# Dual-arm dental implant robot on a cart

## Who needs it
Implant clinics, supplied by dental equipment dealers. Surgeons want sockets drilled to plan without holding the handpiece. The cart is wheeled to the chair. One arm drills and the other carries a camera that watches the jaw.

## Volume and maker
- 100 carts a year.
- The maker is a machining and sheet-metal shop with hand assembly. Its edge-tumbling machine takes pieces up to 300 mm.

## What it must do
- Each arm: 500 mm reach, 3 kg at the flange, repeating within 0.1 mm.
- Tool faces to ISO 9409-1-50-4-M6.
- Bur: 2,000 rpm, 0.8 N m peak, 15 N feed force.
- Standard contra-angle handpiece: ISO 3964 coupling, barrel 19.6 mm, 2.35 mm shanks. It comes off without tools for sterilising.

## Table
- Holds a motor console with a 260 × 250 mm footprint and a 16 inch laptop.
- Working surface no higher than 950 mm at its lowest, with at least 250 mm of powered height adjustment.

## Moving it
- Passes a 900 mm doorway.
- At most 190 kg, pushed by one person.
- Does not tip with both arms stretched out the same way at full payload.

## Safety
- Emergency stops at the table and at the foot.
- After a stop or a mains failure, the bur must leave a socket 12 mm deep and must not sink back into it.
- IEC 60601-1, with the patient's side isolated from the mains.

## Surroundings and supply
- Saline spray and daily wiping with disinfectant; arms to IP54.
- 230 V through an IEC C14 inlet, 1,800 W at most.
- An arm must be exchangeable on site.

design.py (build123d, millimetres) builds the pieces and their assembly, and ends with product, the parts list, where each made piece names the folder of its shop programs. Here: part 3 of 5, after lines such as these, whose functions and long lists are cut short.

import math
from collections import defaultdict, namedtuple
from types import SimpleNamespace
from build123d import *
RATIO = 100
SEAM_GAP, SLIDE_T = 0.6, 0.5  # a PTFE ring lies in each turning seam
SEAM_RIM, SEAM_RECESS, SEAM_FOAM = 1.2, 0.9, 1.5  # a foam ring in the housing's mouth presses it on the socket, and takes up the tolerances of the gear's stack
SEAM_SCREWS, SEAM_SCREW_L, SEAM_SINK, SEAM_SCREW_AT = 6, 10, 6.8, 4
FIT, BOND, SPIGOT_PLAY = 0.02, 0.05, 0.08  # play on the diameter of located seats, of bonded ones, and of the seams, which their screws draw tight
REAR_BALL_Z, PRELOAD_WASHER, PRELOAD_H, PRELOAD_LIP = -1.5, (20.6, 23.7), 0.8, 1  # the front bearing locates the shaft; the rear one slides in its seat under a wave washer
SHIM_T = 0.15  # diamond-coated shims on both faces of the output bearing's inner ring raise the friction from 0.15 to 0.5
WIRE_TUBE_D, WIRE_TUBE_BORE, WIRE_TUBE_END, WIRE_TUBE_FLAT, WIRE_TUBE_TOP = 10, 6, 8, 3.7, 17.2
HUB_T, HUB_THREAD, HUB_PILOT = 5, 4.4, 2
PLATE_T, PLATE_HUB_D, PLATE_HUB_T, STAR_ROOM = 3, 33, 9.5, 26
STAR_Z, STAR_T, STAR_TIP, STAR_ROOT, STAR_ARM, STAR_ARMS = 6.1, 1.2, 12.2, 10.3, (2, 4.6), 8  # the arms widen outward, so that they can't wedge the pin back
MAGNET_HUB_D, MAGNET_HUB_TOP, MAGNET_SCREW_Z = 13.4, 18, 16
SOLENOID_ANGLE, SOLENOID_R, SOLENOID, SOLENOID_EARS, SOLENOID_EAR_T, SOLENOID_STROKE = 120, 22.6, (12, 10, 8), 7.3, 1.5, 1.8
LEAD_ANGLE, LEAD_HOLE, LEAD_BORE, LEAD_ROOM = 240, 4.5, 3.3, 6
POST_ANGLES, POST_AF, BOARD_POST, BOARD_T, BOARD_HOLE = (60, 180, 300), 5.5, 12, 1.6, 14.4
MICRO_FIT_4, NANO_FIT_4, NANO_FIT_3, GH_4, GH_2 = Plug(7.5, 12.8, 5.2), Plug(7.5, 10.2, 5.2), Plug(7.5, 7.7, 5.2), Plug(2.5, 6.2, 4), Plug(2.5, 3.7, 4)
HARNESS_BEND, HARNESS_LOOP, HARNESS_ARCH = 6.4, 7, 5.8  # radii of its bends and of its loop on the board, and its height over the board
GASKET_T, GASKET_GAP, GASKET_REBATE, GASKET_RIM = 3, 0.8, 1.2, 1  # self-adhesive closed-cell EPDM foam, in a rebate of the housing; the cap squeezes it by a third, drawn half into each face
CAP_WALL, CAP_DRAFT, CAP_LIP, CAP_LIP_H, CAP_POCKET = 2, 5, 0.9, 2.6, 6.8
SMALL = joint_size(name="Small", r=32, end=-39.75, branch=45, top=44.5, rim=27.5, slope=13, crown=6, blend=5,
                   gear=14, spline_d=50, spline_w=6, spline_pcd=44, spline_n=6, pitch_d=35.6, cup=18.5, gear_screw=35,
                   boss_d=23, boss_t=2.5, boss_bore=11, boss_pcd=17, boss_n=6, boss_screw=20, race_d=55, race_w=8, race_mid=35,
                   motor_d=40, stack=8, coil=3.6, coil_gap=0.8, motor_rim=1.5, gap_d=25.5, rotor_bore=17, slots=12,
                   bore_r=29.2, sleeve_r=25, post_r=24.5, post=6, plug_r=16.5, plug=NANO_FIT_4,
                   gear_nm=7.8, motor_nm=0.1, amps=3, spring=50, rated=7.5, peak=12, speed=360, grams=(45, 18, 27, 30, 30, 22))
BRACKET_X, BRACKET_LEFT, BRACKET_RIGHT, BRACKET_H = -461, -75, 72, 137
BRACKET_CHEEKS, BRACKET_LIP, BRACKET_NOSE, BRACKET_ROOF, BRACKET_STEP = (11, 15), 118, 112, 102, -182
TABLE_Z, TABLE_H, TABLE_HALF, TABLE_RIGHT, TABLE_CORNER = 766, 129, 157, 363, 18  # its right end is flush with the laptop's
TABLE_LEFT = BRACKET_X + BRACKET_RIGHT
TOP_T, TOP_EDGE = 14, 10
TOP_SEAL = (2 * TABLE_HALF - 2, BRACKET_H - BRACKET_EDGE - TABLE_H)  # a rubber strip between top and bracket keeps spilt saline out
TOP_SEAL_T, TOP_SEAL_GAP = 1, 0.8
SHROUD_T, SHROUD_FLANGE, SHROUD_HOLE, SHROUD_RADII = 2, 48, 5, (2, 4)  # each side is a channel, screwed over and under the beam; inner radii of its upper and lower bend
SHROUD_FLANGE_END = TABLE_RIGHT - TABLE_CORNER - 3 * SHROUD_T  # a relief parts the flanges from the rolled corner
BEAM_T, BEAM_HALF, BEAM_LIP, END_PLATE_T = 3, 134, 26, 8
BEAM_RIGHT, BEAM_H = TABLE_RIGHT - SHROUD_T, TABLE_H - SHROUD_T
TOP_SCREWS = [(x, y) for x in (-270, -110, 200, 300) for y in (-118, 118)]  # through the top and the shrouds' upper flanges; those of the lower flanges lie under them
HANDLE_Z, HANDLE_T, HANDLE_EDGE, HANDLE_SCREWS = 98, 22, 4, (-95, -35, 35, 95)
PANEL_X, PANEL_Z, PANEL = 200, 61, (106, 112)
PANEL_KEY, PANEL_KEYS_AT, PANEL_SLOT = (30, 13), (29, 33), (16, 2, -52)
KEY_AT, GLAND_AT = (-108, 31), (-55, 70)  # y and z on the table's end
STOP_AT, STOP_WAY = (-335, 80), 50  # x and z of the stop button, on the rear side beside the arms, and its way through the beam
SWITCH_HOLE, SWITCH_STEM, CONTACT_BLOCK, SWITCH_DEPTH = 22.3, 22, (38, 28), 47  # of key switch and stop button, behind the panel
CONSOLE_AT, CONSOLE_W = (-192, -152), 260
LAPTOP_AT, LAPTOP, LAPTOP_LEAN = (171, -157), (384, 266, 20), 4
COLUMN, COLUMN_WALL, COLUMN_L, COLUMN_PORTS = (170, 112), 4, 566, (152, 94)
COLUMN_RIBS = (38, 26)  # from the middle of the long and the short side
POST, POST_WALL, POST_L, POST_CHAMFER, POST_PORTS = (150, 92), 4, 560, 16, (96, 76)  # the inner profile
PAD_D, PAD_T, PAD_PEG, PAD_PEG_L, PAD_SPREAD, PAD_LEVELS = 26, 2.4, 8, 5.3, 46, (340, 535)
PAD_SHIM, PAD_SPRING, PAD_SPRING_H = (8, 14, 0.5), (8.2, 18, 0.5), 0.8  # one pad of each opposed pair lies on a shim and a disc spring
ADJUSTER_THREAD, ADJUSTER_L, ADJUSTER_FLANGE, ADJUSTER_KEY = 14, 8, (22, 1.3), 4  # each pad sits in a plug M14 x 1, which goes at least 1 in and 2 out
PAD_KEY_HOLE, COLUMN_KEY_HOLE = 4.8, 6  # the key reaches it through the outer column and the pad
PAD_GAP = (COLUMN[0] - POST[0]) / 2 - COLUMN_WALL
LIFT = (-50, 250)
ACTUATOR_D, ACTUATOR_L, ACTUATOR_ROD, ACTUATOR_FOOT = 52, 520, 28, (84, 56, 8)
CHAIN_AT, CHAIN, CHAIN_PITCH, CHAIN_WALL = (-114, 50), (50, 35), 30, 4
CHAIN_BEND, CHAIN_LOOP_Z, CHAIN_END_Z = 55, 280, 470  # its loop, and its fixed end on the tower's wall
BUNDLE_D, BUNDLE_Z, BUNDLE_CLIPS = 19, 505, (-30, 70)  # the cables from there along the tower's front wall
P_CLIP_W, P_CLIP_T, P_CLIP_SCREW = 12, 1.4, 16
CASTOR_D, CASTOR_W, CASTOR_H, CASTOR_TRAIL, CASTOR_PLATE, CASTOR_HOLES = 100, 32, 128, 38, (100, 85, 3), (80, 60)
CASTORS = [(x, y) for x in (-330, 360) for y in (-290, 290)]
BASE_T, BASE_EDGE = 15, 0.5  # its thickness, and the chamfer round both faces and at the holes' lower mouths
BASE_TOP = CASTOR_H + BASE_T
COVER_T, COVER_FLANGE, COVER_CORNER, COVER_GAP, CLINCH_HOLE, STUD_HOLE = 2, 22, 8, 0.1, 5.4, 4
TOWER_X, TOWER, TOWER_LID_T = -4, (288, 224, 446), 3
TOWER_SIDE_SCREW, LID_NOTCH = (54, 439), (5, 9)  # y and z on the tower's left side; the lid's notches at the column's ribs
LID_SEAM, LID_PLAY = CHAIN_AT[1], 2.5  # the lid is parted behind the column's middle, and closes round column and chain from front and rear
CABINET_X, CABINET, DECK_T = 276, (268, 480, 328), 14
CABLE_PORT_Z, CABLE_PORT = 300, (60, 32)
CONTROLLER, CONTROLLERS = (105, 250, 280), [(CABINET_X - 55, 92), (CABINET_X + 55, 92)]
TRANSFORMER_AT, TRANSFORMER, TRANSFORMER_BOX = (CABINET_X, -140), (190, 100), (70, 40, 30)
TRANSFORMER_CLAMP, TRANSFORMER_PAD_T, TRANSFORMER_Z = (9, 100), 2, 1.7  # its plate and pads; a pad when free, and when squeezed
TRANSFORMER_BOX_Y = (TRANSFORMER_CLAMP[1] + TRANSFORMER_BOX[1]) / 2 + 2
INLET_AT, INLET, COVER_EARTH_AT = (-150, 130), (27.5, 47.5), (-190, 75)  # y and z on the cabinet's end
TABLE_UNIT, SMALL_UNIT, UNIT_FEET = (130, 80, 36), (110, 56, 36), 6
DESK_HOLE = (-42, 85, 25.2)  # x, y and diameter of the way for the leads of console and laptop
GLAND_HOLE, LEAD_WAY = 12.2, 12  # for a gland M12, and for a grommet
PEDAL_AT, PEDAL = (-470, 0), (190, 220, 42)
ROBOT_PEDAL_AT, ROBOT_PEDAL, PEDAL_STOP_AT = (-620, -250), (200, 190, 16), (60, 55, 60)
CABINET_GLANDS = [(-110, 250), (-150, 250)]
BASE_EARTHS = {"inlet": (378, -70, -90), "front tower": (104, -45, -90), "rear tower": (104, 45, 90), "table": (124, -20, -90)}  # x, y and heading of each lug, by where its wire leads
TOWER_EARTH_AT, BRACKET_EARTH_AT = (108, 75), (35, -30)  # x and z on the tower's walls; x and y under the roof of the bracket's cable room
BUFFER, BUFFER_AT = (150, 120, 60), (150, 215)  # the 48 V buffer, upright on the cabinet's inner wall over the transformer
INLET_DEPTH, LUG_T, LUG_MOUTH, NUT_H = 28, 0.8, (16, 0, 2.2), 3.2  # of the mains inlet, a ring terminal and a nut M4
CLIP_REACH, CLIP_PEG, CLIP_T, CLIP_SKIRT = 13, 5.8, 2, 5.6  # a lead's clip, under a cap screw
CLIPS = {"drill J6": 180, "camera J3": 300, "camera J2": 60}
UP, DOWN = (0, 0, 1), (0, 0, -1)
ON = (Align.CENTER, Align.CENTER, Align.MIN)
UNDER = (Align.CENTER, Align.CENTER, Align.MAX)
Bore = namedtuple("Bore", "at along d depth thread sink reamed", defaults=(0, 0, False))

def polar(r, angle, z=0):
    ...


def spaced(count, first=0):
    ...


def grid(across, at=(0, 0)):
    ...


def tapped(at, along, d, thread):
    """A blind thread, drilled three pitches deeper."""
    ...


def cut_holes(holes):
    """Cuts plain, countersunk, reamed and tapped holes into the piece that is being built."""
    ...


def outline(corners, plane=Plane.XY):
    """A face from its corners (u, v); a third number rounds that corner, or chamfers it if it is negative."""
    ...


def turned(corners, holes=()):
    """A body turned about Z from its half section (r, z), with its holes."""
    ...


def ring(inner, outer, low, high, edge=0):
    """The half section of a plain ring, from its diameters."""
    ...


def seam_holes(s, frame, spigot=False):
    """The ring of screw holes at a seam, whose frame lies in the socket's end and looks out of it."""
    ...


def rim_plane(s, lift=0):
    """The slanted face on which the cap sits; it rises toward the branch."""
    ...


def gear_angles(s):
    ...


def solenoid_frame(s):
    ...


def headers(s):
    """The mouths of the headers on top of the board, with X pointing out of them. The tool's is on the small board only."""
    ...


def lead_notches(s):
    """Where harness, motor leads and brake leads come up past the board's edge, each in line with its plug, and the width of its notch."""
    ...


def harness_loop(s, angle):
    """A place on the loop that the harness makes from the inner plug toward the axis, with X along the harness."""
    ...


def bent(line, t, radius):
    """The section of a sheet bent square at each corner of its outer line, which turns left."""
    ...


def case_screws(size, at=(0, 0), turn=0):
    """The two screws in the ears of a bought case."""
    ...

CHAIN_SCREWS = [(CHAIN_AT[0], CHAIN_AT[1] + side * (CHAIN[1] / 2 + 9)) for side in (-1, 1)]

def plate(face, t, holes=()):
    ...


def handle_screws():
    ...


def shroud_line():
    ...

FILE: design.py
def shroud_channel_line():
    return [(SHROUD_FLANGE - TABLE_HALF, TABLE_H), (-TABLE_HALF, TABLE_H), (-TABLE_HALF, -SHROUD_T), (SHROUD_FLANGE - TABLE_HALF, -SHROUD_T)]


def shroud_reliefs():
    """The height of the upper and of the lower edge, and how far its relief reaches."""
    return [(z, radius + SHROUD_T + 1) for z, radius in zip((TABLE_H, -SHROUD_T), SHROUD_RADII)]


def shroud_end_holes(front):
    """Distance from the middle, height and diameter of the holes in a shroud's end."""
    holes = [(y, z, 6.6) for y, z in handle_screws()] + [(*KEY_AT, SWITCH_HOLE), (*GLAND_AT, GLAND_HOLE)]
    return [(abs(y), z, d) for y, z, d in holes if (y < 0) == front]


PANEL_CUTOUT = (PANEL[0] - 10, PANEL[1] - 10, 6)


def panel_cutout():
    with BuildSketch() as cutout:
        with Locations((PANEL_X, PANEL_Z)):
            RectangleRounded(*PANEL_CUTOUT)
    return cutout.sketch

def make_shroud(front):
    with BuildPart() as shroud:
        extrude(outline(bent(shroud_line(), SHROUD_T, [TABLE_CORNER - SHROUD_T]), Plane.XY.offset(-SHROUD_T)), TABLE_H + SHROUD_T, dir=UP)
        for z, depth in shroud_reliefs():
            with Locations((SHROUD_FLANGE_END, -TABLE_HALF, z)):
                Box(2 * SHROUD_T, 2 * SHROUD_T, 2 * depth, mode=Mode.SUBTRACT)
        extrude(outline(bent(shroud_channel_line(), SHROUD_T, SHROUD_RADII), Plane.YZ.offset(TABLE_LEFT)), SHROUD_FLANGE_END - TABLE_LEFT, dir=(1, 0, 0))
        cut_holes([Bore((TABLE_RIGHT, -y, z), (-1, 0, 0), d, SHROUD_T) for y, z, d in shroud_end_holes(front)]
                  + [Bore((x, y, z), UP, SHROUD_HOLE, SHROUD_T) for x, y in TOP_SCREWS if y < 0 for z in (-SHROUD_T, BEAM_H)])
        if front:
            extrude(Plane.XZ.offset(TABLE_HALF) * panel_cutout(), -SHROUD_T, mode=Mode.SUBTRACT)
        else:
            cut_holes([Bore((STOP_AT[0], -TABLE_HALF, STOP_AT[1]), (0, 1, 0), SWITCH_HOLE, SHROUD_T)])
            mirror(about=Plane.XZ, mode=Mode.REPLACE)
    return shroud.part


def table_top_plan():
    left = TABLE_LEFT + TOP_SEAL_GAP
    return [(left, -TABLE_HALF), (TABLE_RIGHT, -TABLE_HALF, TABLE_CORNER), (TABLE_RIGHT, TABLE_HALF, TABLE_CORNER), (left, TABLE_HALF)]


def table_seal_face():
    with BuildSketch() as strip:
        Rectangle(*TOP_SEAL, align=(Align.CENTER, Align.MIN))
    return strip.sketch


def make_table_seal():
    return plate(table_seal_face(), TOP_SEAL_T)


def table_top_holes():
    return [Bore((x, y, TOP_T), DOWN, 4.5, TOP_T, sink=9) for x, y in TOP_SCREWS] + [Bore((*DESK_HOLE[:2], TOP_T), DOWN, DESK_HOLE[2], TOP_T)]


def make_table_top():
    with BuildPart() as top:
        extrude(outline(table_top_plan()), TOP_T)
        fillet(top.edges().group_by(Axis.Z)[-1].sort_by(Axis.X)[1:], TOP_EDGE)
        cut_holes(table_top_holes())
    return top.part


def handle_face():
    """A push bar with a horn at each end; X runs out from the table's end."""
    half = [(0, -146, 5), (52, -146, 22), (76, -178, 40), (66, -250, 8), (90, -254, 8), (106, -170, 90), (100, -60, 200)]
    with BuildSketch() as face:
        add(outline(half + [(x, -y, r) for x, y, r in reversed(half)]))
        with Locations((18, 0)):
            RectangleRounded(52, 244, 16, align=(Align.MIN, Align.CENTER), mode=Mode.SUBTRACT)
    return face.sketch


def handle_holes():
    return [tapped((0, y, HANDLE_T / 2), (1, 0, 0), 6, 11) for y in HANDLE_SCREWS]


def make_handle():
    with BuildPart() as handle:
        extrude(handle_face(), HANDLE_T, dir=UP)
        fillet(handle.edges().filter_by(Axis.Z, reverse=True), HANDLE_EDGE)
        cut_holes(handle_holes())
    return handle.part


def make_key_panel():
    """It lies on the shroud at Z = 0, with a sunk face and four keys for the lift."""
    with BuildPart() as panel:
        with BuildSketch():
            RectangleRounded(*PANEL, 10)
        extrude(amount=1)
        with BuildSketch():
            RectangleRounded(PANEL_CUTOUT[0] - 0.5, PANEL_CUTOUT[1] - 0.5, PANEL_CUTOUT[2])
        extrude(amount=-12)
        with BuildSketch(Plane.XY.offset(1)):
            RectangleRounded(PANEL[0] - 14, PANEL[1] - 16, 10)
        extrude(amount=-3, taper=40, mode=Mode.SUBTRACT)
        with BuildSketch(Plane.XY.offset(-2)):
            for reach, first in zip(PANEL_KEYS_AT, (0, 90)):
                with PolarLocations(reach, 2, first):
                    Ellipse(PANEL_KEY[1] / 2, PANEL_KEY[0] / 2)
        extrude(amount=0.8)
        with BuildSketch(Plane.XY.offset(1)):  # the window of its lamp
            with Locations((0, PANEL_SLOT[2])):
                SlotOverall(*PANEL_SLOT[:2])
        extrude(amount=-0.6, mode=Mode.SUBTRACT)
    return panel.part


def switch_stem(play=0):
    """The 22 mm body behind the panel, with the groove into which the contact block snaps."""
    r, end = 11 + play, -SWITCH_STEM - play
    return [(0, end), (r, end), (r, end + 2), (r - 0.5, end + 2), (r - 0.5, end + 3.5), (r, end + 3.5), (r, 0)]


def make_contact_block():
    with BuildPart() as block:
        with Locations((0, 0, -SWITCH_DEPTH)):
            Box(*CONTACT_BLOCK, SWITCH_DEPTH - SWITCH_STEM + 5, align=ON)
        add(turned([*switch_stem(0.02), (0, 0)]), mode=Mode.SUBTRACT)
    return block.part


def make_gland(d, thread_length, spanner, height, leads):
    """A screwed cable gland, tightened on its leads (x, y, diameter)."""
    with BuildPart() as gland:
        with BuildSketch():
            RegularPolygon(spanner / 2, 6, major_radius=False, rotation=30)
        extrude(amount=height / 4)
        add(turned([(0, -thread_length), (d / 2, -thread_length), (d / 2, height / 3), (spanner / 2, height / 3), (spanner / 2, height, spanner / 5), (0, height)]))
        cut_holes([Bore((x, y, height), DOWN, lead + 0.2, height + thread_length) for x, y, lead in leads])
    return gland.part


def make_nut(d, spanner, height, collar=0):
    """A hexagon nut; collar: how much of its height is the round part that holds a nylon ring."""
    with BuildPart() as nut:
        with BuildSketch():
            RegularPolygon(spanner / 2, 6, major_radius=False)
        extrude(amount=height - collar)
        Cylinder(0.47 * spanner, height, align=ON)
        Cylinder(d / 2, height, align=ON, mode=Mode.SUBTRACT)
    return nut.part


def make_key_switch():
    with BuildPart() as switch:
        add(turned([*switch_stem(), (15, 0), (15, 16, -1.5), (0, 16)]))
        with BuildSketch(Plane.XZ):  # the key, and the ring on it
            with Locations((0, 21)):
                Rectangle(8, 12)
            with Locations((0, 39)):
                RectangleRounded(20, 26, 8)
        extrude(amount=1, both=True)
        with Locations(Location((-9, 0, 58), (90, 0, 0))):
            Torus(12, 0.7)
    return switch.part


def make_stop_button():
    return turned([*switch_stem(), (14.75, 0), (14.75, 11), (10, 11), (10, 20), (20, 22), (20, 37, 6), (0, 39)])


def make_panel_nut():
    return turned(ring(22, 29, -SHROUD_T - 6, -SHROUD_T, 0.5))


def make_case(size, hole=4.5, ear=2, feet=UNIT_FEET):
    """A bought sheet case with a shut lid. It stands clear of the floor on an ear at each end of its length."""
    length, width, height = size
    with BuildPart() as case:
        with Locations((0, 0, feet)):
            Box(length, width, height - feet, align=ON)
        fillet(case.edges().filter_by(Axis.Z), 3)
        with PolarLocations(length / 2 - ear, 2):
            Box(15 + ear, 24, ear, align=(Align.MIN, Align.CENTER, Align.MIN))
            Box(ear, 24, feet + ear, align=(Align.MIN, Align.CENTER, Align.MIN))
        cut_holes([Bore((x, y, 0), UP, hole, ear) for x, y in case_screws(length)])
        with Locations((0, 0, 0.7 * height)), GridLocations(9, width, 7, 2):  # vents
            Box(3, 3, height / 4, mode=Mode.SUBTRACT)
    return case.part


# ---- Console and laptop, which rest on the table
CONSOLE_SIDE = [(12, 4), (250, 4, 6), (250, 86, 14), (150, 101, 300), (40, 99), (0, 29)]
CONSOLE_FACE = Plane((0, 20, 64), (1, 0, 0), (0, -70, 40))
CONSOLE_PLUG = Plane((104, 4, 19), z_dir=(0.25, -1, 0))


def make_console():
    half = CONSOLE_W / 2
    with BuildPart() as console:
        extrude(outline(CONSOLE_SIDE, Plane.YZ), half, both=True)
        extrude(outline([(-half + 8, 4, 8), (half - 8, 4, 8), (half - 0.1, 30, 30), (half - 0.1, 96.5, 18), (0, 100.5, 2500), (0.1 - half, 96.5, 18), (0.1 - half, 30, 30)], Plane.XZ), 300, both=True, mode=Mode.INTERSECT)
        with Locations(*grid((200, 170), (0, 140))):
            Cylinder(9, 4, align=ON)
        with Locations(CONSOLE_PLUG):
            Cylinder(8, 6, align=UNDER)
            Cylinder(8, 6, align=ON, mode=Mode.SUBTRACT)
    return console.part


def make_hose_coupling():
    return turned([(0, 0), (7.5, 0), (7.5, 9, -1), (5, 9), (5, 24), (0, 24)])


def make_hose_boot():
    return turned([(0, 24), (5.5, 24), (5.5, 30), (3.6, 42), (0, 42)])


def console_display():
    with BuildSketch(CONSOLE_FACE) as display:
        with Locations((-29, 0)):
            Rectangle(98, 54)
    return display.sketch


def make_console_face():
    half = CONSOLE_W / 2 - 4
    with BuildPart() as face:
        extrude(outline([(-half, -38, 2), (half, -38, 2), (half, 34.5, 16), (0, 39, 2200), (-half, 34.5, 16)], CONSOLE_FACE), 0.5, dir=CONSOLE_FACE.z_dir)
        extrude(console_display(), 0.5, mode=Mode.SUBTRACT)
    return face.part


def make_console_display():
    with BuildPart() as display:
        extrude(console_display(), 0.5)
    return display.part


CONSOLE_KEYS = Location(CONSOLE_FACE.offset(0.5)) * Pos(71, 0, 0)


def make_arrow_key():
    return plate(outline([(0, 6.5, 3), (-14, -5, 2), (14, -5, 2)]), 1)


def make_console_key(length, width):
    with BuildPart() as key:
        with BuildSketch():
            RectangleRounded(length, width, min(length, width) / 2 - 0.5)
        extrude(amount=1)
    return key.part


def make_pedal():
    """The console's foot control: a treadle, and a bar with three buttons."""
    length, width, height = PEDAL
    with BuildPart() as pedal:
        with BuildSketch():
            RectangleRounded(length, width, 40)
        extrude(amount=10)
        extrude(outline([(-80, 10), (45, 10), (45, 34), (-80, 18, 3)], Plane.XZ), 40, both=True)
        extrude(outline([(45, 10), (length / 2 - 4, 10), (length / 2 - 4, height, 5), (45, height, 5)], Plane.XZ), width / 2 - 20, both=True)
        with Locations((66, 0, height)), GridLocations(0, 72, 1, 3):
            Cylinder(9, 6, align=ON)
    return pedal.part


def make_robot_pedal():
    """A three-position enabling treadle: the arms move only while it is held half down. Beside it stands the post of a stop button."""
    length, width, sole = ROBOT_PEDAL
    with BuildPart() as pedal:
        with BuildSketch():
            RectangleRounded(length, width, 20)
        extrude(amount=sole)
        extrude(outline([(-85, sole), (85, sole), (85, 44, 5), (-85, sole + 8, 3)], Plane.XZ), 80)
        with Locations((*PEDAL_STOP_AT[:2], 0)):
            Box(56, 56, PEDAL_STOP_AT[2], align=ON)
    return pedal.part


def make_pedal_stop():
    return turned([(0, 0), (14.75, 0), (14.75, 11), (10, 11), (10, 20), (30, 22), (30, 34, 6), (0, 39)])


LAPTOP_LID = Plane(Pos(0, LAPTOP[1] - 5, LAPTOP[2]) * Rot(90 - LAPTOP_LEAN, 0, 0))
LAPTOP_KEYS = (0, 172)


def make_laptop():
    width, depth, height = LAPTOP
    with BuildPart() as base:
        for z, inset in ((0, 22), (height - 7, 0), (height, 0)):
            with BuildSketch(Plane((0, depth / 2, z))):
                RectangleRounded(width - 2 * inset, depth - inset, 6)
        loft(ruled=True)
        with Locations((0, 56, height)):  # touch pad
            Box(130, 84, 0.8, mode=Mode.SUBTRACT)
        with Locations((*LAPTOP_KEYS, height)):
            Box(352, 112, 3, mode=Mode.SUBTRACT)
    return base.part


def make_laptop_keys():
    with BuildPart() as keys:
        with Locations((*LAPTOP_KEYS, LAPTOP[2] - 1.5)):
            Box(351, 111, 0.4, align=ON)
            with GridLocations(19.3, 18.2, 18, 6):
                Box(16, 15, 2, align=ON)
    return keys.part


def laptop_screen():
    with BuildSketch(LAPTOP_LID) as screen:
        with Locations((0, 151)):
            Rectangle(LAPTOP[0] - 14, 212)
    return screen.sketch


def make_laptop_lid():
    with BuildPart() as lid:
        with BuildSketch(LAPTOP_LID):
            with Locations((0, 12)):
                RectangleRounded(LAPTOP[0], 258, 6, align=(Align.CENTER, Align.MIN))
        extrude(amount=-6)
        extrude(laptop_screen(), -0.6, mode=Mode.SUBTRACT)
        with Locations((0, LAPTOP[1] - 4, LAPTOP[2])):  # hinge
            Box(LAPTOP[0] - 80, 8, 14, align=ON)
    return lid.part


def make_laptop_screen():
    with BuildPart() as screen:
        extrude(laptop_screen(), -0.6)
    return screen.part


# ---- Lifting column
def quartered(quarter):
    """A doubly symmetric outline from its corners in the first quadrant."""
    half = quarter + [(-x, y) for x, y in reversed(quarter)]
    return half + [(-x, -y) for x, y in half]


def column_outlines(play=0):
    x, y, (along, across) = COLUMN[0] / 2 + play, COLUMN[1] / 2 + play, COLUMN_RIBS
    seam = [] if play else [(x - 0.5, 0.5), (x, 1)]
    outer = [*seam, (x, across - 4 - play), (x + 2, across - 3 - play), (x + 2, across + 3 + play), (x, across + 4 + play), (x, y - 4), (x - 4, y),
             (along + 4 + play, y), (along + 3 + play, y + 2), (along - 3 - play, y + 2), (along - 4 - play, y)]
    x, y = x - COLUMN_WALL, y - COLUMN_WALL
    return quartered(outer), quartered([(x, y - 20), (x - 20, y)])


def post_outlines():
    x, y, c, port = POST[0] / 2, POST[1] / 2, POST_CHAMFER, POST_PORTS[0] / 2
    inner = [(x - POST_WALL, y - c - 2), (port + 7, y - c), (port - 11, y - c), (port - 14, y - POST_WALL)]
    return quartered([(x, y - c), (x - c, y)]), quartered(inner)


def profile(outlines, length, holes):
    return plate(outline(outlines[0]) - outline(outlines[1]), length, holes)


def column_holes():
    """The key holes stay inside the tower. They pass the upper pads as the column goes on, and meet the lower ones at the top of the stroke."""
    z = BASE_TOP + PAD_LEVELS[0] - (TABLE_Z + LIFT[1] - COLUMN_L)
    mouths = [seat.offset(PAD_GAP + COLUMN_WALL) for seat in pad_seats() if seat.origin.Z == PAD_LEVELS[0]]
    return ([tapped((x, y, COLUMN_L), DOWN, 8, 21) for x, y in grid(COLUMN_PORTS)]
            + [Bore((p.origin.X, p.origin.Y, z), tuple(-p.z_dir), COLUMN_KEY_HOLE, COLUMN_WALL) for p in mouths])


def make_outer_column():
    return profile(column_outlines(), COLUMN_L, column_holes())


def pad_seats():
    sides = [((side * POST[0] / 2, 0), (side, 0, 0)) for side in (-1, 1)] + [((x, side * POST[1] / 2), (0, side, 0)) for side in (-1, 1) for x in (-PAD_SPREAD, PAD_SPREAD)]
    return [Plane((*at, z), z_dir=way) for z in PAD_LEVELS for at, way in sides]


def is_sprung(seat):
    """The arms' overhang rests on solid pads: toward +X and +Y above, and the other way below. Those across from them are sprung, with 220 N each, and leave no play."""
    return (seat.z_dir.X + seat.z_dir.Y > 0) == (seat.origin.Z == PAD_LEVELS[0])


def adjuster_holes():
    """Right through the wall, which is thick on the long sides."""
    return [Bore(tuple(p.origin), tuple(-p.z_dir), ADJUSTER_THREAD, wall, wall) for p in pad_seats() for wall in [POST_CHAMFER if p.z_dir.Y else POST_WALL]]


def post_holes():
    return [tapped((x, y, 0), UP, 8, 22) for x, y in grid(POST_PORTS)] + adjuster_holes()


def make_inner_column():
    return profile(post_outlines(), POST_L, post_holes())


def slide_pad_section():
    bore, peg = PAD_KEY_HOLE / 2, (PAD_PEG - BOND) / 2
    return [(bore, -PAD_PEG_L), (peg, -PAD_PEG_L, -0.5), (peg, 0), (PAD_D / 2, 0), (PAD_D / 2, PAD_T, -1), (bore, PAD_T)]


ADJUSTER_END, ADJUSTER_FLOOR, ADJUSTER_RELIEF = -ADJUSTER_FLANGE[1] - ADJUSTER_L, -PAD_PEG_L - 0.2, (ADJUSTER_THREAD - 1.6, 1.5)


def pad_adjuster_section():
    """Z = 0 is the face of its flange."""
    (d, t), (neck, width), r, bore, pilot = ADJUSTER_FLANGE, ADJUSTER_RELIEF, ADJUSTER_THREAD / 2, PAD_PEG / 2, ADJUSTER_KEY / 2 + 0.05
    return [(pilot, ADJUSTER_END), (r, ADJUSTER_END, -0.7), (r, -t - width), (neck / 2, -t - width), (neck / 2, -t), (d / 2, -t), (d / 2, 0), (bore, 0, -0.3), (bore, ADJUSTER_FLOOR), (pilot, ADJUSTER_FLOOR)]


def make_pad_adjuster():
    return screw(pad_adjuster_section(), ADJUSTER_KEY, 0, -ADJUSTER_END)


def make_pad_shim():
    return turned(ring(*PAD_SHIM[:2], 0, PAD_SHIM[2]))


def make_pad_spring():
    """1.1 high when free; drawn 0.2 into the shim on which it presses."""
    (bore, d, t), high = PAD_SPRING, PAD_SPRING_H + 0.2
    return turned([(bore / 2, high - t), (d / 2, 0), (d / 2, t), (bore / 2, high)])


def make_slide_pad():
    return turned(slide_pad_section())


ACTUATOR_SCREWS = grid((ACTUATOR_FOOT[0] - 16, ACTUATOR_FOOT[1] - 16))
PISTON_Z = ACTUATOR_L - 30 - LIFT[1]


def make_lift_actuator():
    r, rod, top = ACTUATOR_D / 2, ACTUATOR_ROD / 2 + 0.1, ACTUATOR_L
    with BuildPart() as case:
        add(turned([(0, 0), (r, 0), (r, top), (rod, top), (rod, top - 10), (r - 6, top - 10), (r - 6, PISTON_Z + LIFT[0]), (0, PISTON_Z + LIFT[0])]))
        Box(*ACTUATOR_FOOT, align=ON)
        cut_holes([Bore((x, y, 0), UP, 6.6, ACTUATOR_FOOT[2]) for x, y in ACTUATOR_SCREWS])
    return case.part


def make_lift_rod():
    r, top = ACTUATOR_D / 2 - 6.1, TABLE_Z - BASE_TOP
    return turned([(0, PISTON_Z), (r, PISTON_Z), (r, PISTON_Z + 20), (ACTUATOR_ROD / 2, PISTON_Z + 20), (ACTUATOR_ROD / 2, top), (6, top), (6, top - 24), (0, top - 24)])


CHAIN_END_Y, TOWER_WALL = CHAIN_AT[1] - 2 * CHAIN_BEND, TOWER_X - TOWER[0] / 2 + COVER_T
CHAIN_END_SCREWS = [(CHAIN_END_Y + side * 9, CHAIN_END_Z - 12) for side in (-1, 1)]  # y and z


def chain_band(depth):
    """A band along the chain's line, in Y and Z: down from the fixed end and round the loop."""
    with BuildSketch(Plane.YZ.offset(CHAIN_AT[0])) as band:
        with Locations((CHAIN_AT[1] - CHAIN_BEND, CHAIN_LOOP_Z)):
            Circle(CHAIN_BEND + depth / 2)
            Circle(CHAIN_BEND - depth / 2, mode=Mode.SUBTRACT)
            Rectangle(4 * CHAIN_BEND, 2 * CHAIN_BEND, align=(Align.CENTER, Align.MIN), mode=Mode.SUBTRACT)
        with Locations((CHAIN_END_Y, CHAIN_LOOP_Z)):
            Rectangle(depth, CHAIN_END_Z - CHAIN_LOOP_Z, align=(Align.CENTER, Align.MIN))
    return band.sketch


def make_cable_chain():
    """The run that is screwed under the table. Its links are drawn as one"""
    (x, y), (width, depth), low = CHAIN_AT, CHAIN, CHAIN_LOOP_Z - LIFT[0] + 1
    with BuildPart() as chain:
        with Locations(*[(x, y, z) for z in range(TABLE_Z - 13, low + 10, -CHAIN_PITCH)]):
            Box(width, depth, CHAIN_PITCH - 11)
        with Locations((x, y, TABLE_Z)):
            Box(width - 3, depth - 3, TABLE_Z - low, align=UNDER)
            Box(width, depth + 34, 4, align=UNDER)
            Box(width - 2 * CHAIN_WALL, depth - 2 * CHAIN_WALL, TABLE_Z, align=UNDER, mode=Mode.SUBTRACT)
        cut_holes([Bore((*at, TABLE_Z), DOWN, 4.5, 4) for at in CHAIN_SCREWS])
    return chain.part


def make_cable_chain_loop():
    """The loop, and the run that is screwed to the tower's wall. The links that roll from one run into the other as the table moves are drawn as a plain sleeve"""
    (x, y), (width, depth), sleeve = CHAIN_AT, CHAIN, (CHAIN[0] - 2 * CHAIN_WALL - 0.4, CHAIN[1] - 2 * CHAIN_WALL - 0.4, 10 - LIFT[0])
    links = [Pos(x, CHAIN_END_Y, z) for z in range(CHAIN_END_Z - 13, CHAIN_LOOP_Z + 10, -CHAIN_PITCH)]
    links += [Pos(x, y - CHAIN_BEND, CHAIN_LOOP_Z) * Rot(-angle, 0, 0) * Pos(0, CHAIN_BEND, 0) for angle in range(15, 180, 30)]
    with BuildPart() as chain:
        extrude(chain_band(depth - 3), width / 2 - 1.5, both=True)
        with Locations(*links):
            Box(width, depth, CHAIN_PITCH - 11)
        with Locations((TOWER_WALL, CHAIN_END_Y, CHAIN_END_Z)):
            Box(x - TOWER_WALL, depth, 24, align=(Align.MIN, Align.CENTER, Align.MAX))
        with Locations((x, y, CHAIN_LOOP_Z)):
            Box(*sleeve, align=ON)
            Box(sleeve[0] - 2, sleeve[1] - 2, sleeve[2], align=ON, mode=Mode.SUBTRACT)
        extrude(chain_band(sleeve[1] - 2), sleeve[0] / 2 - 1, both=True, mode=Mode.SUBTRACT)
        cut_holes([Bore((TOWER_WALL, *at), (1, 0, 0), 4, 8) for at in CHAIN_END_SCREWS])
    return chain.part


# ---- Base
def cover_screws(length, depth):
    """In the flanges of a cover's half, whose web lies at -Y."""
    return [(side * (length / 2 - 45), 13 - depth / 2) for side in (-1, 1)]


TOWER_SCREWS = [(turn * x, turn * y) for turn in (1, -1) for x, y in cover_screws(*TOWER[:2])]
CABINET_SCREWS = [(turn * y, -turn * x) for turn in (1, -1) for x, y in cover_screws(CABINET[1], CABINET[0])]
BASE_COVER_SCREWS = [(TOWER_X + x, y) for x, y in TOWER_SCREWS] + [(CABINET_X + x, y) for x, y in CABINET_SCREWS]
CONTROLLER_SCREWS = [p for at in CONTROLLERS for p in case_screws(CONTROLLER[1], at, 90)]


def base_face():
    half = [(-240, -50, 60), (-385, -240, 20), (-385, -340, 25), (-272, -340, 25), (-140, -140, 60), (100, -140, 30), (135, -248, 20), (290, -248, 20), (302, -340, 25), (418, -340, 25)]
    return outline(half + [(x, -y, r) for x, y, r in reversed(half)])


def base_holes():
    threads = ([(p, 8) for at in CASTORS for p in grid(CASTOR_HOLES, at)] + [(p, 6) for p in ACTUATOR_SCREWS] + [(p, 5) for p in CONTROLLER_SCREWS]
               + [(TRANSFORMER_AT, 8)] + [((x, y), 4) for x, y, _ in BASE_EARTHS.values()])
    holes = ([Bore((*p, 0), UP, d, BASE_T, BASE_T) for p, d in threads] + [Bore((*p, 0), UP, 4.5, BASE_T) for p in BASE_COVER_SCREWS]
             + [Bore((*p, 0), UP, 9, BASE_T) for p in grid(POST_PORTS)])
    return [hole._replace(sink=hole.d + 2 * BASE_EDGE) for hole in holes]


def make_base_plate():
    with BuildPart() as base:
        extrude(base_face(), BASE_T, dir=UP)
        chamfer(base.edges().filter_by(Axis.Z, reverse=True), BASE_EDGE)
        cut_holes(base_holes())
    return base.part


def cover_line(length, depth):
    return [(-length / 2, -COVER_GAP), (-length / 2, -depth / 2), (length / 2, -depth / 2), (length / 2, -COVER_GAP)]


def cover_flange_line(depth, height):
    return [(COVER_FLANGE - depth / 2, height), (-depth / 2, height), (-depth / 2, 0), (COVER_FLANGE - depth / 2, 0)]


def cover_holes(length, depth, height):
    return [Bore((x, y, z), way, CLINCH_HOLE, COVER_T) for x, y in cover_screws(length, depth) for z, way in ((0, UP), (height, DOWN))]


def cover(length, depth, height, windows=None, legs=(), notch=False):
    """Half of a sheet cover: a web with two legs, and a flange above and below. legs: side, y, z and diameter of their holes."""
    with BuildPart() as half:
        extrude(outline(bent(cover_line(length, depth), COVER_T, [COVER_T] * 2)), height, dir=UP)
        flange, relief = length / 2 - COVER_CORNER, 2 * COVER_T
        with Locations(*[(0, -depth / 2, z) for z in (0, height)]):
            Box(2 * flange + 2 * COVER_T, 2 * COVER_T, 2 * relief, mode=Mode.SUBTRACT)
        extrude(outline(bent(cover_flange_line(depth, height), COVER_T, [COVER_T] * 2), Plane.YZ), flange, both=True)
        if windows:
            extrude(Plane.XZ.offset(depth / 2) * windows, -COVER_T, mode=Mode.SUBTRACT)
        if notch:
            with Locations((length / 2, 0, CABLE_PORT_Z)):
                Box(4 * COVER_T, 2 * CABLE_PORT[0], CABLE_PORT[1], mode=Mode.SUBTRACT)
        cut_holes(cover_holes(length, depth, height) + [Bore((side * length / 2, y, z), (-side, 0, 0), d, COVER_T) for side, y, z, d in legs])
    return half.part


BUNDLE_STUDS = [(x - TOWER_X, BUNDLE_Z - BASE_TOP - P_CLIP_SCREW) for x in BUNDLE_CLIPS]
BUFFER_STUDS = case_screws(BUFFER[0], BUFFER_AT, 90)


def tower_earth(rear):
    return TOWER_EARTH_AT[0] * (-1 if rear else 1), TOWER_EARTH_AT[1]


def tower_cuts(rear):
    """Each half has an earth stud. The front one carries the chain's fixed end and the clips of its cables, and has the cable port."""
    with BuildSketch() as studs:
        with Locations(tower_earth(rear), *([] if rear else BUNDLE_STUDS)):
            Circle(STUD_HOLE / 2)
    if rear:
        return studs.sketch, [(1, -TOWER_SIDE_SCREW[0], TOWER_SIDE_SCREW[1], CLINCH_HOLE)], False
    return studs.sketch, [(-1, y, z - BASE_TOP, 4.5) for y, z in CHAIN_END_SCREWS], True


def make_tower_half(rear):
    return cover(*TOWER, *tower_cuts(rear))


def cabinet_earth(outer):
    """Each half has its earth stud at the transformer's end."""
    return COVER_EARTH_AT[0] * (1 if outer else -1), COVER_EARTH_AT[1]


def cabinet_windows(outer):
    with BuildSketch() as windows:
        with Locations(cabinet_earth(outer)):
            Circle(STUD_HOLE / 2)
        if outer:
            with Locations(INLET_AT):
                Rectangle(*INLET)
            with Locations(*CABINET_GLANDS):
                Circle(GLAND_HOLE / 2)
            with Locations((70, 70), (70, 260)), GridLocations(16, 0, 14, 1):  # vents
                SlotOverall(60, 5, rotation=90)
        else:
            with Locations((CABLE_PORT[0] / 2, CABLE_PORT_Z)):
                RectangleRounded(*CABLE_PORT, 5)
            with Locations(*BUFFER_STUDS):
                Circle(STUD_HOLE / 2)
    return windows.sketch


def make_cabinet_half(outer):
    return cover(CABINET[1], CABINET[0], CABINET[2], cabinet_windows(outer))


PORT_DEPTH = CABINET_X - CABINET[0] / 2 - TOWER_X - TOWER[0] / 2 + 2 * COVER_T


def make_port_grommet():
    """It lines the cables' way through the walls of cabinet and tower."""
    with BuildPart() as grommet:
        for low, height, rim in ((-1.5, 1.5, 2), (0, PORT_DEPTH, -0.1), (PORT_DEPTH, 1.5, 2)):
            with BuildSketch(Plane.XY.offset(low)):
                RectangleRounded(CABLE_PORT[0] + 2 * rim, CABLE_PORT[1] + 2 * rim, 5 + rim)
                RectangleRounded(CABLE_PORT[0] - 4, CABLE_PORT[1] - 4, 3, mode=Mode.SUBTRACT)
            extrude(amount=height)
    return grommet.part


def tower_lid_face(rear):
    (along, across), (wide, deep) = COLUMN_RIBS, LID_NOTCH
    with BuildSketch() as lid:
        RectangleRounded(*TOWER[:2], 4)
        with Locations((-TOWER_X, 0)):
            add(outline(column_outlines(LID_PLAY)[0]), mode=Mode.SUBTRACT)
            with GridLocations(2 * along, 0, 2, 1):
                Rectangle(wide, COLUMN[1] + 2 * deep, mode=Mode.SUBTRACT)
            with GridLocations(0, 2 * across, 1, 2):
                Rectangle(COLUMN[0] + 2 * deep, wide, mode=Mode.SUBTRACT)
            with Locations((CHAIN_AT[0] + 4, CHAIN_AT[1] - 1)):
                Rectangle(CHAIN[0] + 12, CHAIN[1] + 8, mode=Mode.SUBTRACT)
        with Locations((0, LID_SEAM + (COVER_GAP if rear else -COVER_GAP))):
            Rectangle(2 * TOWER[0], TOWER[1], align=(Align.CENTER, Align.MAX if rear else Align.MIN), mode=Mode.SUBTRACT)
    return lid.sketch


def tower_lid_holes(rear):
    return [Bore((x, y, TOWER_LID_T), DOWN, 4.5, TOWER_LID_T, sink=9) for x, y in TOWER_SCREWS if (y > 0) == rear]


def make_tower_lid(rear):
    return plate(tower_lid_face(rear), TOWER_LID_T, tower_lid_holes(rear))


DECK_TRAY = (CABINET[0] - 56, CABINET[1] - 56, 20, 5)


def deck_holes():
    return [Bore((x, y, DECK_T), DOWN, 4.5, DECK_T, sink=9) for x, y in CABINET_SCREWS]


def deck_face():
    with BuildSketch() as face:
        RectangleRounded(*CABINET[:2], 6)
    return face.sketch


def deck_tray():
    with BuildSketch(Plane.XY.offset(DECK_T)) as tray:
        RectangleRounded(*DECK_TRAY[:3])
    return tray.sketch


def make_deck():
    with BuildPart() as deck:
        extrude(deck_face(), DECK_T)
        fillet(deck.edges().group_by(Axis.Z)[-1], HANDLE_EDGE)
        extrude(deck_tray(), -DECK_TRAY[3], mode=Mode.SUBTRACT)
        cut_holes(deck_holes())
    return deck.part


def make_transformer():
    r, height = TRANSFORMER[0] / 2, TRANSFORMER[1]
    with BuildPart() as transformer:
        add(turned([(4.5, 0), (r, 0, 14), (r, height, 14), (4.5, height)]))
        with Locations((0, TRANSFORMER_BOX_Y, height)):  # terminals, inrush limiter and breaker
            Box(*TRANSFORMER_BOX, align=ON)
    return transformer.part


def make_transformer_plate():
    return turned(ring(*TRANSFORMER_CLAMP, 0, END_PLATE_T))


def make_transformer_pad():
    return turned(ring(*TRANSFORMER_CLAMP, 0, TRANSFORMER_PAD_T))


def make_mains_inlet():
    with BuildPart() as inlet:
        Box(INLET[0] + 3.5, INLET[1] + 4, 3, align=ON)
        Box(INLET[0] - 0.2, INLET[1] - 0.2, INLET_DEPTH, align=UNDER)
        with Locations((0, 0, -COVER_T)):  # snap catches
            Box(INLET[0] + 1, 10, 1.5, align=UNDER)
        with Locations((0, -13.5, 3)):
            Box(24, 18, 16, align=UNDER, mode=Mode.SUBTRACT)
        with Locations((0, 14, 3)):  # rocker
            Box(18, 12, 3, align=ON)
    return inlet.part


CASTOR_AXLE = Location((-CASTOR_TRAIL, 0, CASTOR_D / 2 - CASTOR_H), (90, 0, 0))


def make_castor_plate():
    with BuildPart() as top:
        Box(*CASTOR_PLATE, align=UNDER)
        fillet(top.edges().filter_by(Axis.Z), 7)
        add(turned([(0, -19), (9, -19), (9, -16), (6, -16), (6, -7.8), (29, -7.8), (23, -3), (0, -3)]))
        cut_holes([Bore((x, y, 0), DOWN, 9, CASTOR_PLATE[2]) for x, y in grid(CASTOR_HOLES)])
    return top.part


def make_castor_fork():
    axle = CASTOR_D / 2 - CASTOR_H
    with BuildPart() as fork:
        extrude(outline([(32, -13), (-62, -13, 4), (-CASTOR_TRAIL - 14, axle - 12, 10), (-CASTOR_TRAIL + 10, axle - 12, 10), (32, -24)], Plane.XZ), 22.5, both=True)
        with Locations((0, 0, -15.8)):
            Box(200, 40, 200, align=UNDER, mode=Mode.SUBTRACT)
        add(turned([(6.1, -13), (32, -13), (29, -8), (6.1, -8)]))
        Cylinder(6.1, 40, mode=Mode.SUBTRACT)
        extrude(outline([(-58, -13), (-80, -22), (-110, -31), (-110, -34), (-80, -25), (-58, -15.8)], Plane.XZ), 19, both=True)  # brake pedal
        with Locations(CASTOR_AXLE):
            Cylinder(5, 48)
    return fork.part


def make_castor_wheel():
    r, half = CASTOR_D / 2, CASTOR_W / 2
    side = [(5.1, 19.8), (11, 19.8), (11, 6), (r - 14, 6), (r - 12, half), (r, half, 5)]
    return turned([(c[0], -c[1], *c[2:]) for c in side] + side[::-1])


# ---- Standard parts
def screw(section, key, top, depth):
    with BuildPart() as part:
        add(turned(section))
        with BuildSketch(Plane.XY.offset(top)):
            RegularPolygon(key / 2, 6, major_radius=False)
        extrude(amount=-depth, mode=Mode.SUBTRACT)
    return part.part


def make_cap_screw(d, length):
    head, key = {2: (3.8, 1.5), 3: (5.5, 2.5), 4: (7, 3), 5: (8.5, 4), 6: (10, 5), 8: (13, 6), 12: (18, 10)}[d]
    return screw([(0, -length), (d / 2, -length, -0.12 * d), (d / 2, 0), (head / 2, 0), (head / 2, d, -0.1 * d), (0, d)], key, d, 0.55 * d)


def make_button_screw(d, length):
    r, h = 0.95 * d, 0.55 * d
    return screw([(0, -length), (d / 2, -length, -0.12 * d), (d / 2, 0), (r, 0), (r, 0.15 * h), (0.8 * r, 0.65 * h), (0.45 * r, h), (0, h)], {3: 2, 4: 2.5}[d], h, 0.6 * h)


def make_sunk_screw(d, length):
    return screw([(0, -length), (d / 2, -length, -0.1 * d), (d / 2, -0.62 * d), (1.12 * d, 0), (0, 0)], {3: 2, 4: 2.5, 5: 3}[d], 0, 0.44 * d)


def make_set_screw(d, length):
    return screw([(0, -length), (d / 2, -length, -0.12 * d), (d / 2, 0), (0, 0)], d / 2, 0, 0.7 * d)


def make_dowel(d, length):
    return turned([(0, 0), (d / 2, 0, -0.1 * d), (d / 2, length, -0.1 * d), (0, length)])


def make_clinch_nut():
    return turned([(2, -0.9), (CLINCH_HOLE / 2, -0.9), (CLINCH_HOLE / 2, 0), (3.95, 0), (3.95, 2), (2, 2)])


def make_clinch_stud():
    return turned([(0, 0), (2, 0), (2, 12, -0.45), (0, 12)])


def make_earth_lug():
    with BuildPart() as lug:
        Cylinder(4.25, LUG_T, align=ON)
        with Locations((9, 0, 0)):
            Box(10, 4, LUG_T, align=ON)
        with Locations(Location((12, 0, 2.2), (0, 90, 0))):
            Cylinder(2.2, 8)
        Cylinder(2.15, LUG_T, align=ON, mode=Mode.SUBTRACT)
    return lug.part


def post_thread(length):
    return min(6, length - 1.2)


def make_standoff(length, stud):
    with BuildPart() as post:
        with BuildSketch():
            RegularPolygon(POST_AF / 2, 6, major_radius=False, rotation=30)
        extrude(amount=length)
        Cylinder(1.5, stud, align=UNDER)
        cut_holes([Bore((0, 0, length), DOWN, 3, post_thread(length))])
    return post.part


# ---- Where each copy sits, what it moves with, and the order of assembly
PLACES, BODIES = defaultdict(list), defaultdict(list, base=[])

JOINS, JOINTS, COUPLES, DRIVES, STOPS, CABLES, TOOLS, ORDER = [], [], [], [], [], [], [], []
X, Y = (1, 0, 0), (0, 1, 0)
TABLE, BRACKET, BASE = Pos(0, 0, TABLE_Z), Pos(BRACKET_X, 0, TABLE_Z), Pos(0, 0, BASE_TOP)
BRACKET_EARTH = BRACKET * Pos(*BRACKET_EARTH_AT, BRACKET_ROOF) * Rot(0, 0, 90) * Rot(180, 0, 0)


def put(piece, place, body):
    PLACES[piece].append(Location(place) if isinstance(place, Plane) else place)
    BODIES[body].append(f"{piece}-{len(PLACES[piece])}")
    return BODIES[body][-1]


def copies(piece, shape):
    return [place * shape for place in PLACES[piece]]


def point(frame, at=(0, 0, 0)):
    return [round(v, 3) for v in (frame * Pos(*at)).position]


def way(frame, along=UP):
    return [round(v, 6) for v in ((frame * Pos(*along)).position - frame.position).normalized()]


def step(names, frame=Location(), along=UP, travel=60):
    return {"put": [names] if isinstance(names, str) else list(names), "from": way(frame, along), "travel": travel}


def winding(names, *moves):
    """A step with several straight moves, from its place outward."""
    return {"put": [names] if isinstance(names, str) else list(names), "path": [list(move) for move in moves]}


def group(name, steps):
    ORDER.append({"group": name, "steps": steps})
    return "@" + name


def fasten(piece, frame, spots, body, along=UP, travel=50):
    """A set of like screws or pins, with their heads toward along: one step of the order."""
    return step([put(piece, frame * Location(Plane(tuple(at), z_dir=along)), body) for at in spots], frame, along, travel)


def dowels(piece, frame, spots, body, host, along=UP):
    pins = fasten(piece, frame, spots, body, along, 20)
    JOINS.extend([pin, host, "press"] for pin in pins["put"])
    return pins


def hinge(name, on, moves, frame, span=None, **more):
    JOINTS.append({"name": name, "type": "hinge", "on": on, "moves": moves, "at": point(frame), "axis": way(frame), **({"range": span} if span else {}), **more})


def cable(d, finish, *runs):
    """Each run: a body, a frame, and points in it, each with its direction."""
    CABLES.append({"d": d, "finish": finish, "through": [[body, point(frame, at), way(frame, along)] for body, frame, *marks in runs for at, along in marks]})


def bundle(strands, *runs):
    """Loose leads, each a colour and a diameter, that run side by side round one line."""
    marks = [(body, Vector(point(frame, at)), Vector(way(frame, along))) for body, frame, *points in runs for at, along in points]
    across = [Plane((0, 0, 0), z_dir=marks[0][2]).x_dir]
    for (_, _, before), (_, _, after) in zip(marks, marks[1:]):
        across.append(across[-1] - (before + after) * (across[-1].dot(after) / (1 + before.dot(after))))
    spread = (strands[0][1] + strands[-1][1]) / 4 / math.sin(math.pi / len(strands))
    for (colour, d), angle in zip(strands, spaced(len(strands))):
        u, v, _ = polar(spread, angle)
        cable(d, f"{colour} plastic", *[(body, Location(), (tuple(at + side * u + along.cross(side) * v), tuple(along))) for (body, at, along), side in zip(marks, across)])


def close_seam(s, frame, body, socket):
    """The steps that screw a spigot into its socket and stretch the band over the screws."""
    steps = []
    for hole in seam_holes(s, frame):
        head = Location(Plane(hole.at, z_dir=-Vector(hole.along))) * Pos(0, 0, (6.72 - SEAM_SINK) / 2)
        steps.append(step(put("Seam screw", head, body), head, travel=15))
    band = put(f"{s.name} band", frame, body)
    JOINS.append([band, socket, "press"])  # stretched on
    return steps + [{"put": [band], "in_place": "opened"}]


def build_joint(name, s, at, case, socket, output, sense, span):
    """One joint: its housing at a frame on the body case, and its output in a socket of the body output. Its screws and the seam's are set with threadlocker."""
    n, rotor_body, out = s.name, f"{name} rotor", socket * Pos(0, 0, SEAM_GAP - s.end)
    top, level, brake = at * Pos(0, 0, s.plate_z), at * Pos(0, 0, s.board_z), at * solenoid_frame(s)
    spin, tube_top, mouths = at * Rot(0, 0, SOLENOID_ANGLE + 180 / STAR_ARMS), out * Pos(0, 0, s.plate_z), headers(s)
    housing, stator, windings, plate_, spline, spacer, race = (put(f"{n} {piece}", at, case) for piece in
                                                               ("housing", "stator", "windings", "end plate", "circular spline", "gear spacer", "output bearing outer"))
    shaft, rotor, cam = (put(f"{n} {piece}", spin, rotor_body) for piece in ("motor shaft", "rotor", "wave generator"))
    cup, hub, tube, inner, flange = (put(f"{n} {piece}", out, output) for piece in ("flexspline", "clamp hub", "wire tube", "output bearing inner", "output flange"))
    front, rear = ([put("Ball bearing outer", at * Pos(0, 0, z), case), put("Ball bearing inner", at * Pos(0, 0, z), rotor_body)] for z in (s.ball_z, s.plate_z + REAR_BALL_Z))
    spring, seal, steady, disc_hub, disc = (put(piece, spin * Pos(0, 0, s.plate_z), rotor_body) for piece in (f"{n} brake spring", "Shaft seal", "Steady bearing outer", "Disc hub", "Code disc"))
    steady_inner, magnet_hub, magnet, top_bush = (put(piece, tube_top, output) for piece in ("Steady bearing inner", "Magnet hub", "Magnet ring", "Top bush"))
    star, circlip = put("Brake star", spin * Pos(0, 0, s.plate_z + STAR_Z), f"{name} brake star"), put("Circlip", spin * Pos(0, 0, s.plate_z + STAR_Z + STAR_T), rotor_body)
    solenoid, pin, washer = put("Brake solenoid", brake, case), put("Brake pin", brake, f"{name} brake"), put("Preload washer", top, case)
    shims = [put(f"{n} friction shim", out * Pos(0, 0, z), output) for z in (s.boss_z - SHIM_T, s.race_z)]
    slide, foam = put(f"{n} slide ring", at * Pos(0, 0, s.end - SEAM_GAP), case), put(f"{n} seam foam", at * Pos(0, 0, s.end + (SEAM_RECESS + SLIDE_T - SEAM_GAP - SEAM_FOAM) / 2), case)
    grommet, bush = put("Lead grommet", top * Pos(polar(s.lead_r, LEAD_ANGLE)), case), put("Harness bush", out * Pos(0, 0, s.race_z - HUB_PILOT), output)
    posts = lambda piece, z: step([put(piece, at * Rot(0, 0, a) * Pos(s.post_r, 0, z), case) for a in POST_ANGLES], at)
    JOINS.extend([[stator, housing, "glue"], [rotor, shaft, "glue"], [cam, shaft, "glue"], [disc, disc_hub, "glue"], [magnet, magnet_hub, "glue"], [front[0], housing, "glue"], [bush, hub, "glue"],
                  [disc_hub, shaft, "glue"], *([part, shaft, "press"] for part in (front[1], rear[1], seal, steady)), [tube, hub, "press"], [top_bush, tube, "press"], [grommet, plate_, "snap"], [circlip, shaft, "snap"]])
    shaft_group = group(f"{name} motor shaft", [step(shaft), step(rotor, at), step(rear, at, UP, 20), step(seal, at, UP, 20), step([steady, steady_inner], at, UP, 20)])
    plate_group = group(f"{name} end plate", [step(plate_), step(grommet, at, travel=10), step([solenoid, pin], brake, X, 10),
                                              fasten("Solenoid screw", brake, [(0, y, SOLENOID_EAR_T) for y in (-SOLENOID_EARS, SOLENOID_EARS)], case)])
    # Flexspline and circular spline are meshed on the bench, in plain view, and go over the wave generator together, while the shaft is slowly turned
    gear_group = group(f"{name} gear", [step(hub), step(tube, at, UP, 20), step(bush, at, DOWN, 15), step(cup, at, DOWN), step(shims[0], at, DOWN, 30), step([race, inner], at, DOWN, 30),
                                        step(spacer, at, UP, 90), step(spline, at, UP, 70)])
    disc_group, magnet_group = group(f"{name} code disc", [step(disc_hub), step(disc, at, travel=10)]), group(f"{name} magnet", [step(magnet_hub), step(magnet, at, DOWN, 10)])
    board = put(f"{n} drive board", level, case)
    unit = group(name, [
        step(housing), step(front, at), step([stator, windings], at), step(shaft_group, at, UP, 80), step(washer, at), step(plate_group, at), posts("Board post", s.plate_z + PLATE_T),
        step(spring, at), step(star, at), step(circlip, at), step(disc_group, at), step(cam, at, DOWN), step(gear_group, at, DOWN, 120),
        fasten(f"Screw M3x{s.gear_screw}", at, [polar(s.spline_pcd / 2, a, s.race_z + 3.2) for a in gear_angles(s)], case, DOWN),
        step(shims[1], at, DOWN, 20), step(flange, at, DOWN, 20), fasten(f"Screw M3x{s.boss_screw}", out, [polar(s.boss_pcd / 2, a, s.web_z) for a in spaced(s.boss_n)], output, DOWN),
        step(magnet_group, at), winding(fasten("Set screw M2x3", tube_top, [(WIRE_TUBE_FLAT + 3, 0, MAGNET_SCREW_Z)], output, X)["put"], Vector(way(out, X)) * 5, Vector(way(out)) * 40),
        step(top_bush, at), step(board, at), posts(f"Cap post {s.post}", s.board_z + BOARD_T), step(foam, at, DOWN, 20), step(slide, at, DOWN, 20)])
    plugs = [("Motor plug", mouths.motor), ("Brake plug", mouths.brake), ("Small harness plug" if s is SMALL else "Harness plug", mouths.outer)]
    plugs.append((plugs[-1][0], mouths.inner) if span else ("Slip ring plug", mouths.tool))
    wiring = [step([put(piece, level * mouth, case) for piece, mouth in plugs], at, travel=30)]
    if span:
        wiring.append({"put": [put("Harness tie", level * harness_loop(s, 45), case)], "in_place": "tied"})
        JOINS.append([wiring[-1]["put"][0], board, "tie"])
    gasket, cap = put(f"{n} gasket", at * Location(rim_plane(s, (GASKET_GAP - GASKET_REBATE - GASKET_T) / 2)), case), put(f"{n} cap", at, case)
    JOINS.append([gasket, housing, "glue"])
    lid = [*wiring, step(gasket, at), step(cap, at), fasten("Button screw M3x6", at, [polar(s.post_r, a, s.post_z + CAP_WALL) for a in POST_ANGLES if a != CLIPS.get(name)], case, travel=15)]
    clip = at * Rot(0, 0, CLIPS.get(name, 0)) * Pos(s.post_r, 0, s.post_z + CAP_WALL)
    if name in CLIPS:
        lid += [step(put("Cable clip", clip, case), at, travel=15), fasten("Button screw M3x14", clip, [(0, 0, CLIP_PEG + CLIP_T)], case, travel=20)]

    hinge(name, *((output, case) if sense > 0 else (case, output)), at, span)
    hinge(rotor_body, case, rotor_body, at)
    hinge(f"{name} brake star", rotor_body, f"{name} brake star", at, holds_by=[spring, star])
    JOINTS.append({"name": f"{name} brake", "type": "slide", "on": case, "moves": f"{name} brake", "at": point(brake), "axis": way(brake, (-1, 0, 0)), "range": [0, SOLENOID_STROKE]})
    STOPS.extend({"joint": f"{name} brake", "at": end, "between": [pin, solenoid]} for end in (0, SOLENOID_STROKE))
    COUPLES.append({"follows": rotor_body, "drive": name, "ratio": sense * RATIO, "between": [cam, cup], "unit": True})
    DRIVES.append({"joint": name, "by": [stator, rotor], "rated": s.rated, "peak": s.peak, "speed": s.speed, "brake": True})
    DRIVES.append({"joint": f"{name} brake", "by": [solenoid, pin], "rated": 1, "peak": 1.1, "speed": 100})
    _, (motor_notch, _), (brake_notch, _) = lead_notches(s)
    bundle([(colour, 1.4) for colour in ("red", "black", "blue")], (case, top, *[(polar(s.lead_r, LEAD_ANGLE, z), UP) for z in (-0.9, PLATE_T)]),
           (case, level * motor_notch, ((0.5, 0, -0.9), UP)), (case, level * mouths.motor, ((NANO_FIT_3.length, 1, NANO_FIT_3.height / 2), (-1, 0, 0))))
    bundle([("yellow", 1)] * 2, (case, brake, ((-3.5, 0, SOLENOID[2]), (1, 0, 0.5))),
           (case, level * brake_notch, ((0.5, 0, 0), UP)), (case, level * mouths.brake, ((GH_2.length, 0.5, GH_2.height / 2), (-1, 0, 0))))
    return SimpleNamespace(s=s, at=at, case=case, output=output, housing=housing, cap=cap, board=board, top_bush=top_bush, unit=unit, lid=lid,
                           eye=[point(clip, (CLIP_REACH, 0, CLIP_PEG + z)) for z in (2, -6, -14)])


def centre_run(j):
    """The harness from the board's inner plug, round its loop and under its tie, over the top bush and down the wire tube, to the end of the output flange."""
    s, level = j.s, j.at * Pos(0, 0, j.s.board_z)
    x, y = s.plug_r - HARNESS_LOOP, s.plug.length - 4
    toward = SOLENOID_ANGLE + math.degrees(math.atan2(y, x) + math.asin(HARNESS_LOOP / math.hypot(x, y)))  # the loop's tangent through the axis
    loop = [(j.case, level * harness_loop(s, angle), ((0, 0, z), (1, 0, rise))) for angle, z, rise in ((0, s.plug.height / 2, 0), (45, 1.9, 0), (100, 3.6, 0.4))]
    return [*loop, (j.case, level, (polar(HARNESS_BEND, toward, BOARD_T + HARNESS_ARCH), polar(-1, toward)), ((0, 0, BOARD_T + HARNESS_ARCH - HARNESS_BEND), DOWN)),
            (j.output, j.at, ((0, 0, s.race_z), DOWN), ((0, 0, s.end - 7), DOWN))]


def side_run(j):
    """The harness from the branch up beside the motor and past the board's edge, to the outer plug."""
    s, x = j.s, j.s.harness_x
    mouth = j.at * Pos(0, 0, s.board_z) * headers(s).outer
    return [(j.case, j.at, ((x + 9.8, 0, 0), (-1, 0, 0)), ((x, 0, 8), UP), ((x, 0, s.plate_z - 2), UP)),
            (j.case, mouth, ((s.plug.length + HARNESS_BEND, -3.5, s.plug.height / 2 - HARNESS_BEND), UP), ((s.plug.length, -2.5, s.plug.height / 2), (-1, 0, 0)))]


def backward(runs):
    return [(body, frame, *[(at, tuple(-v for v in along)) for at, along in reversed(marks)]) for body, frame, *marks in reversed(runs)]
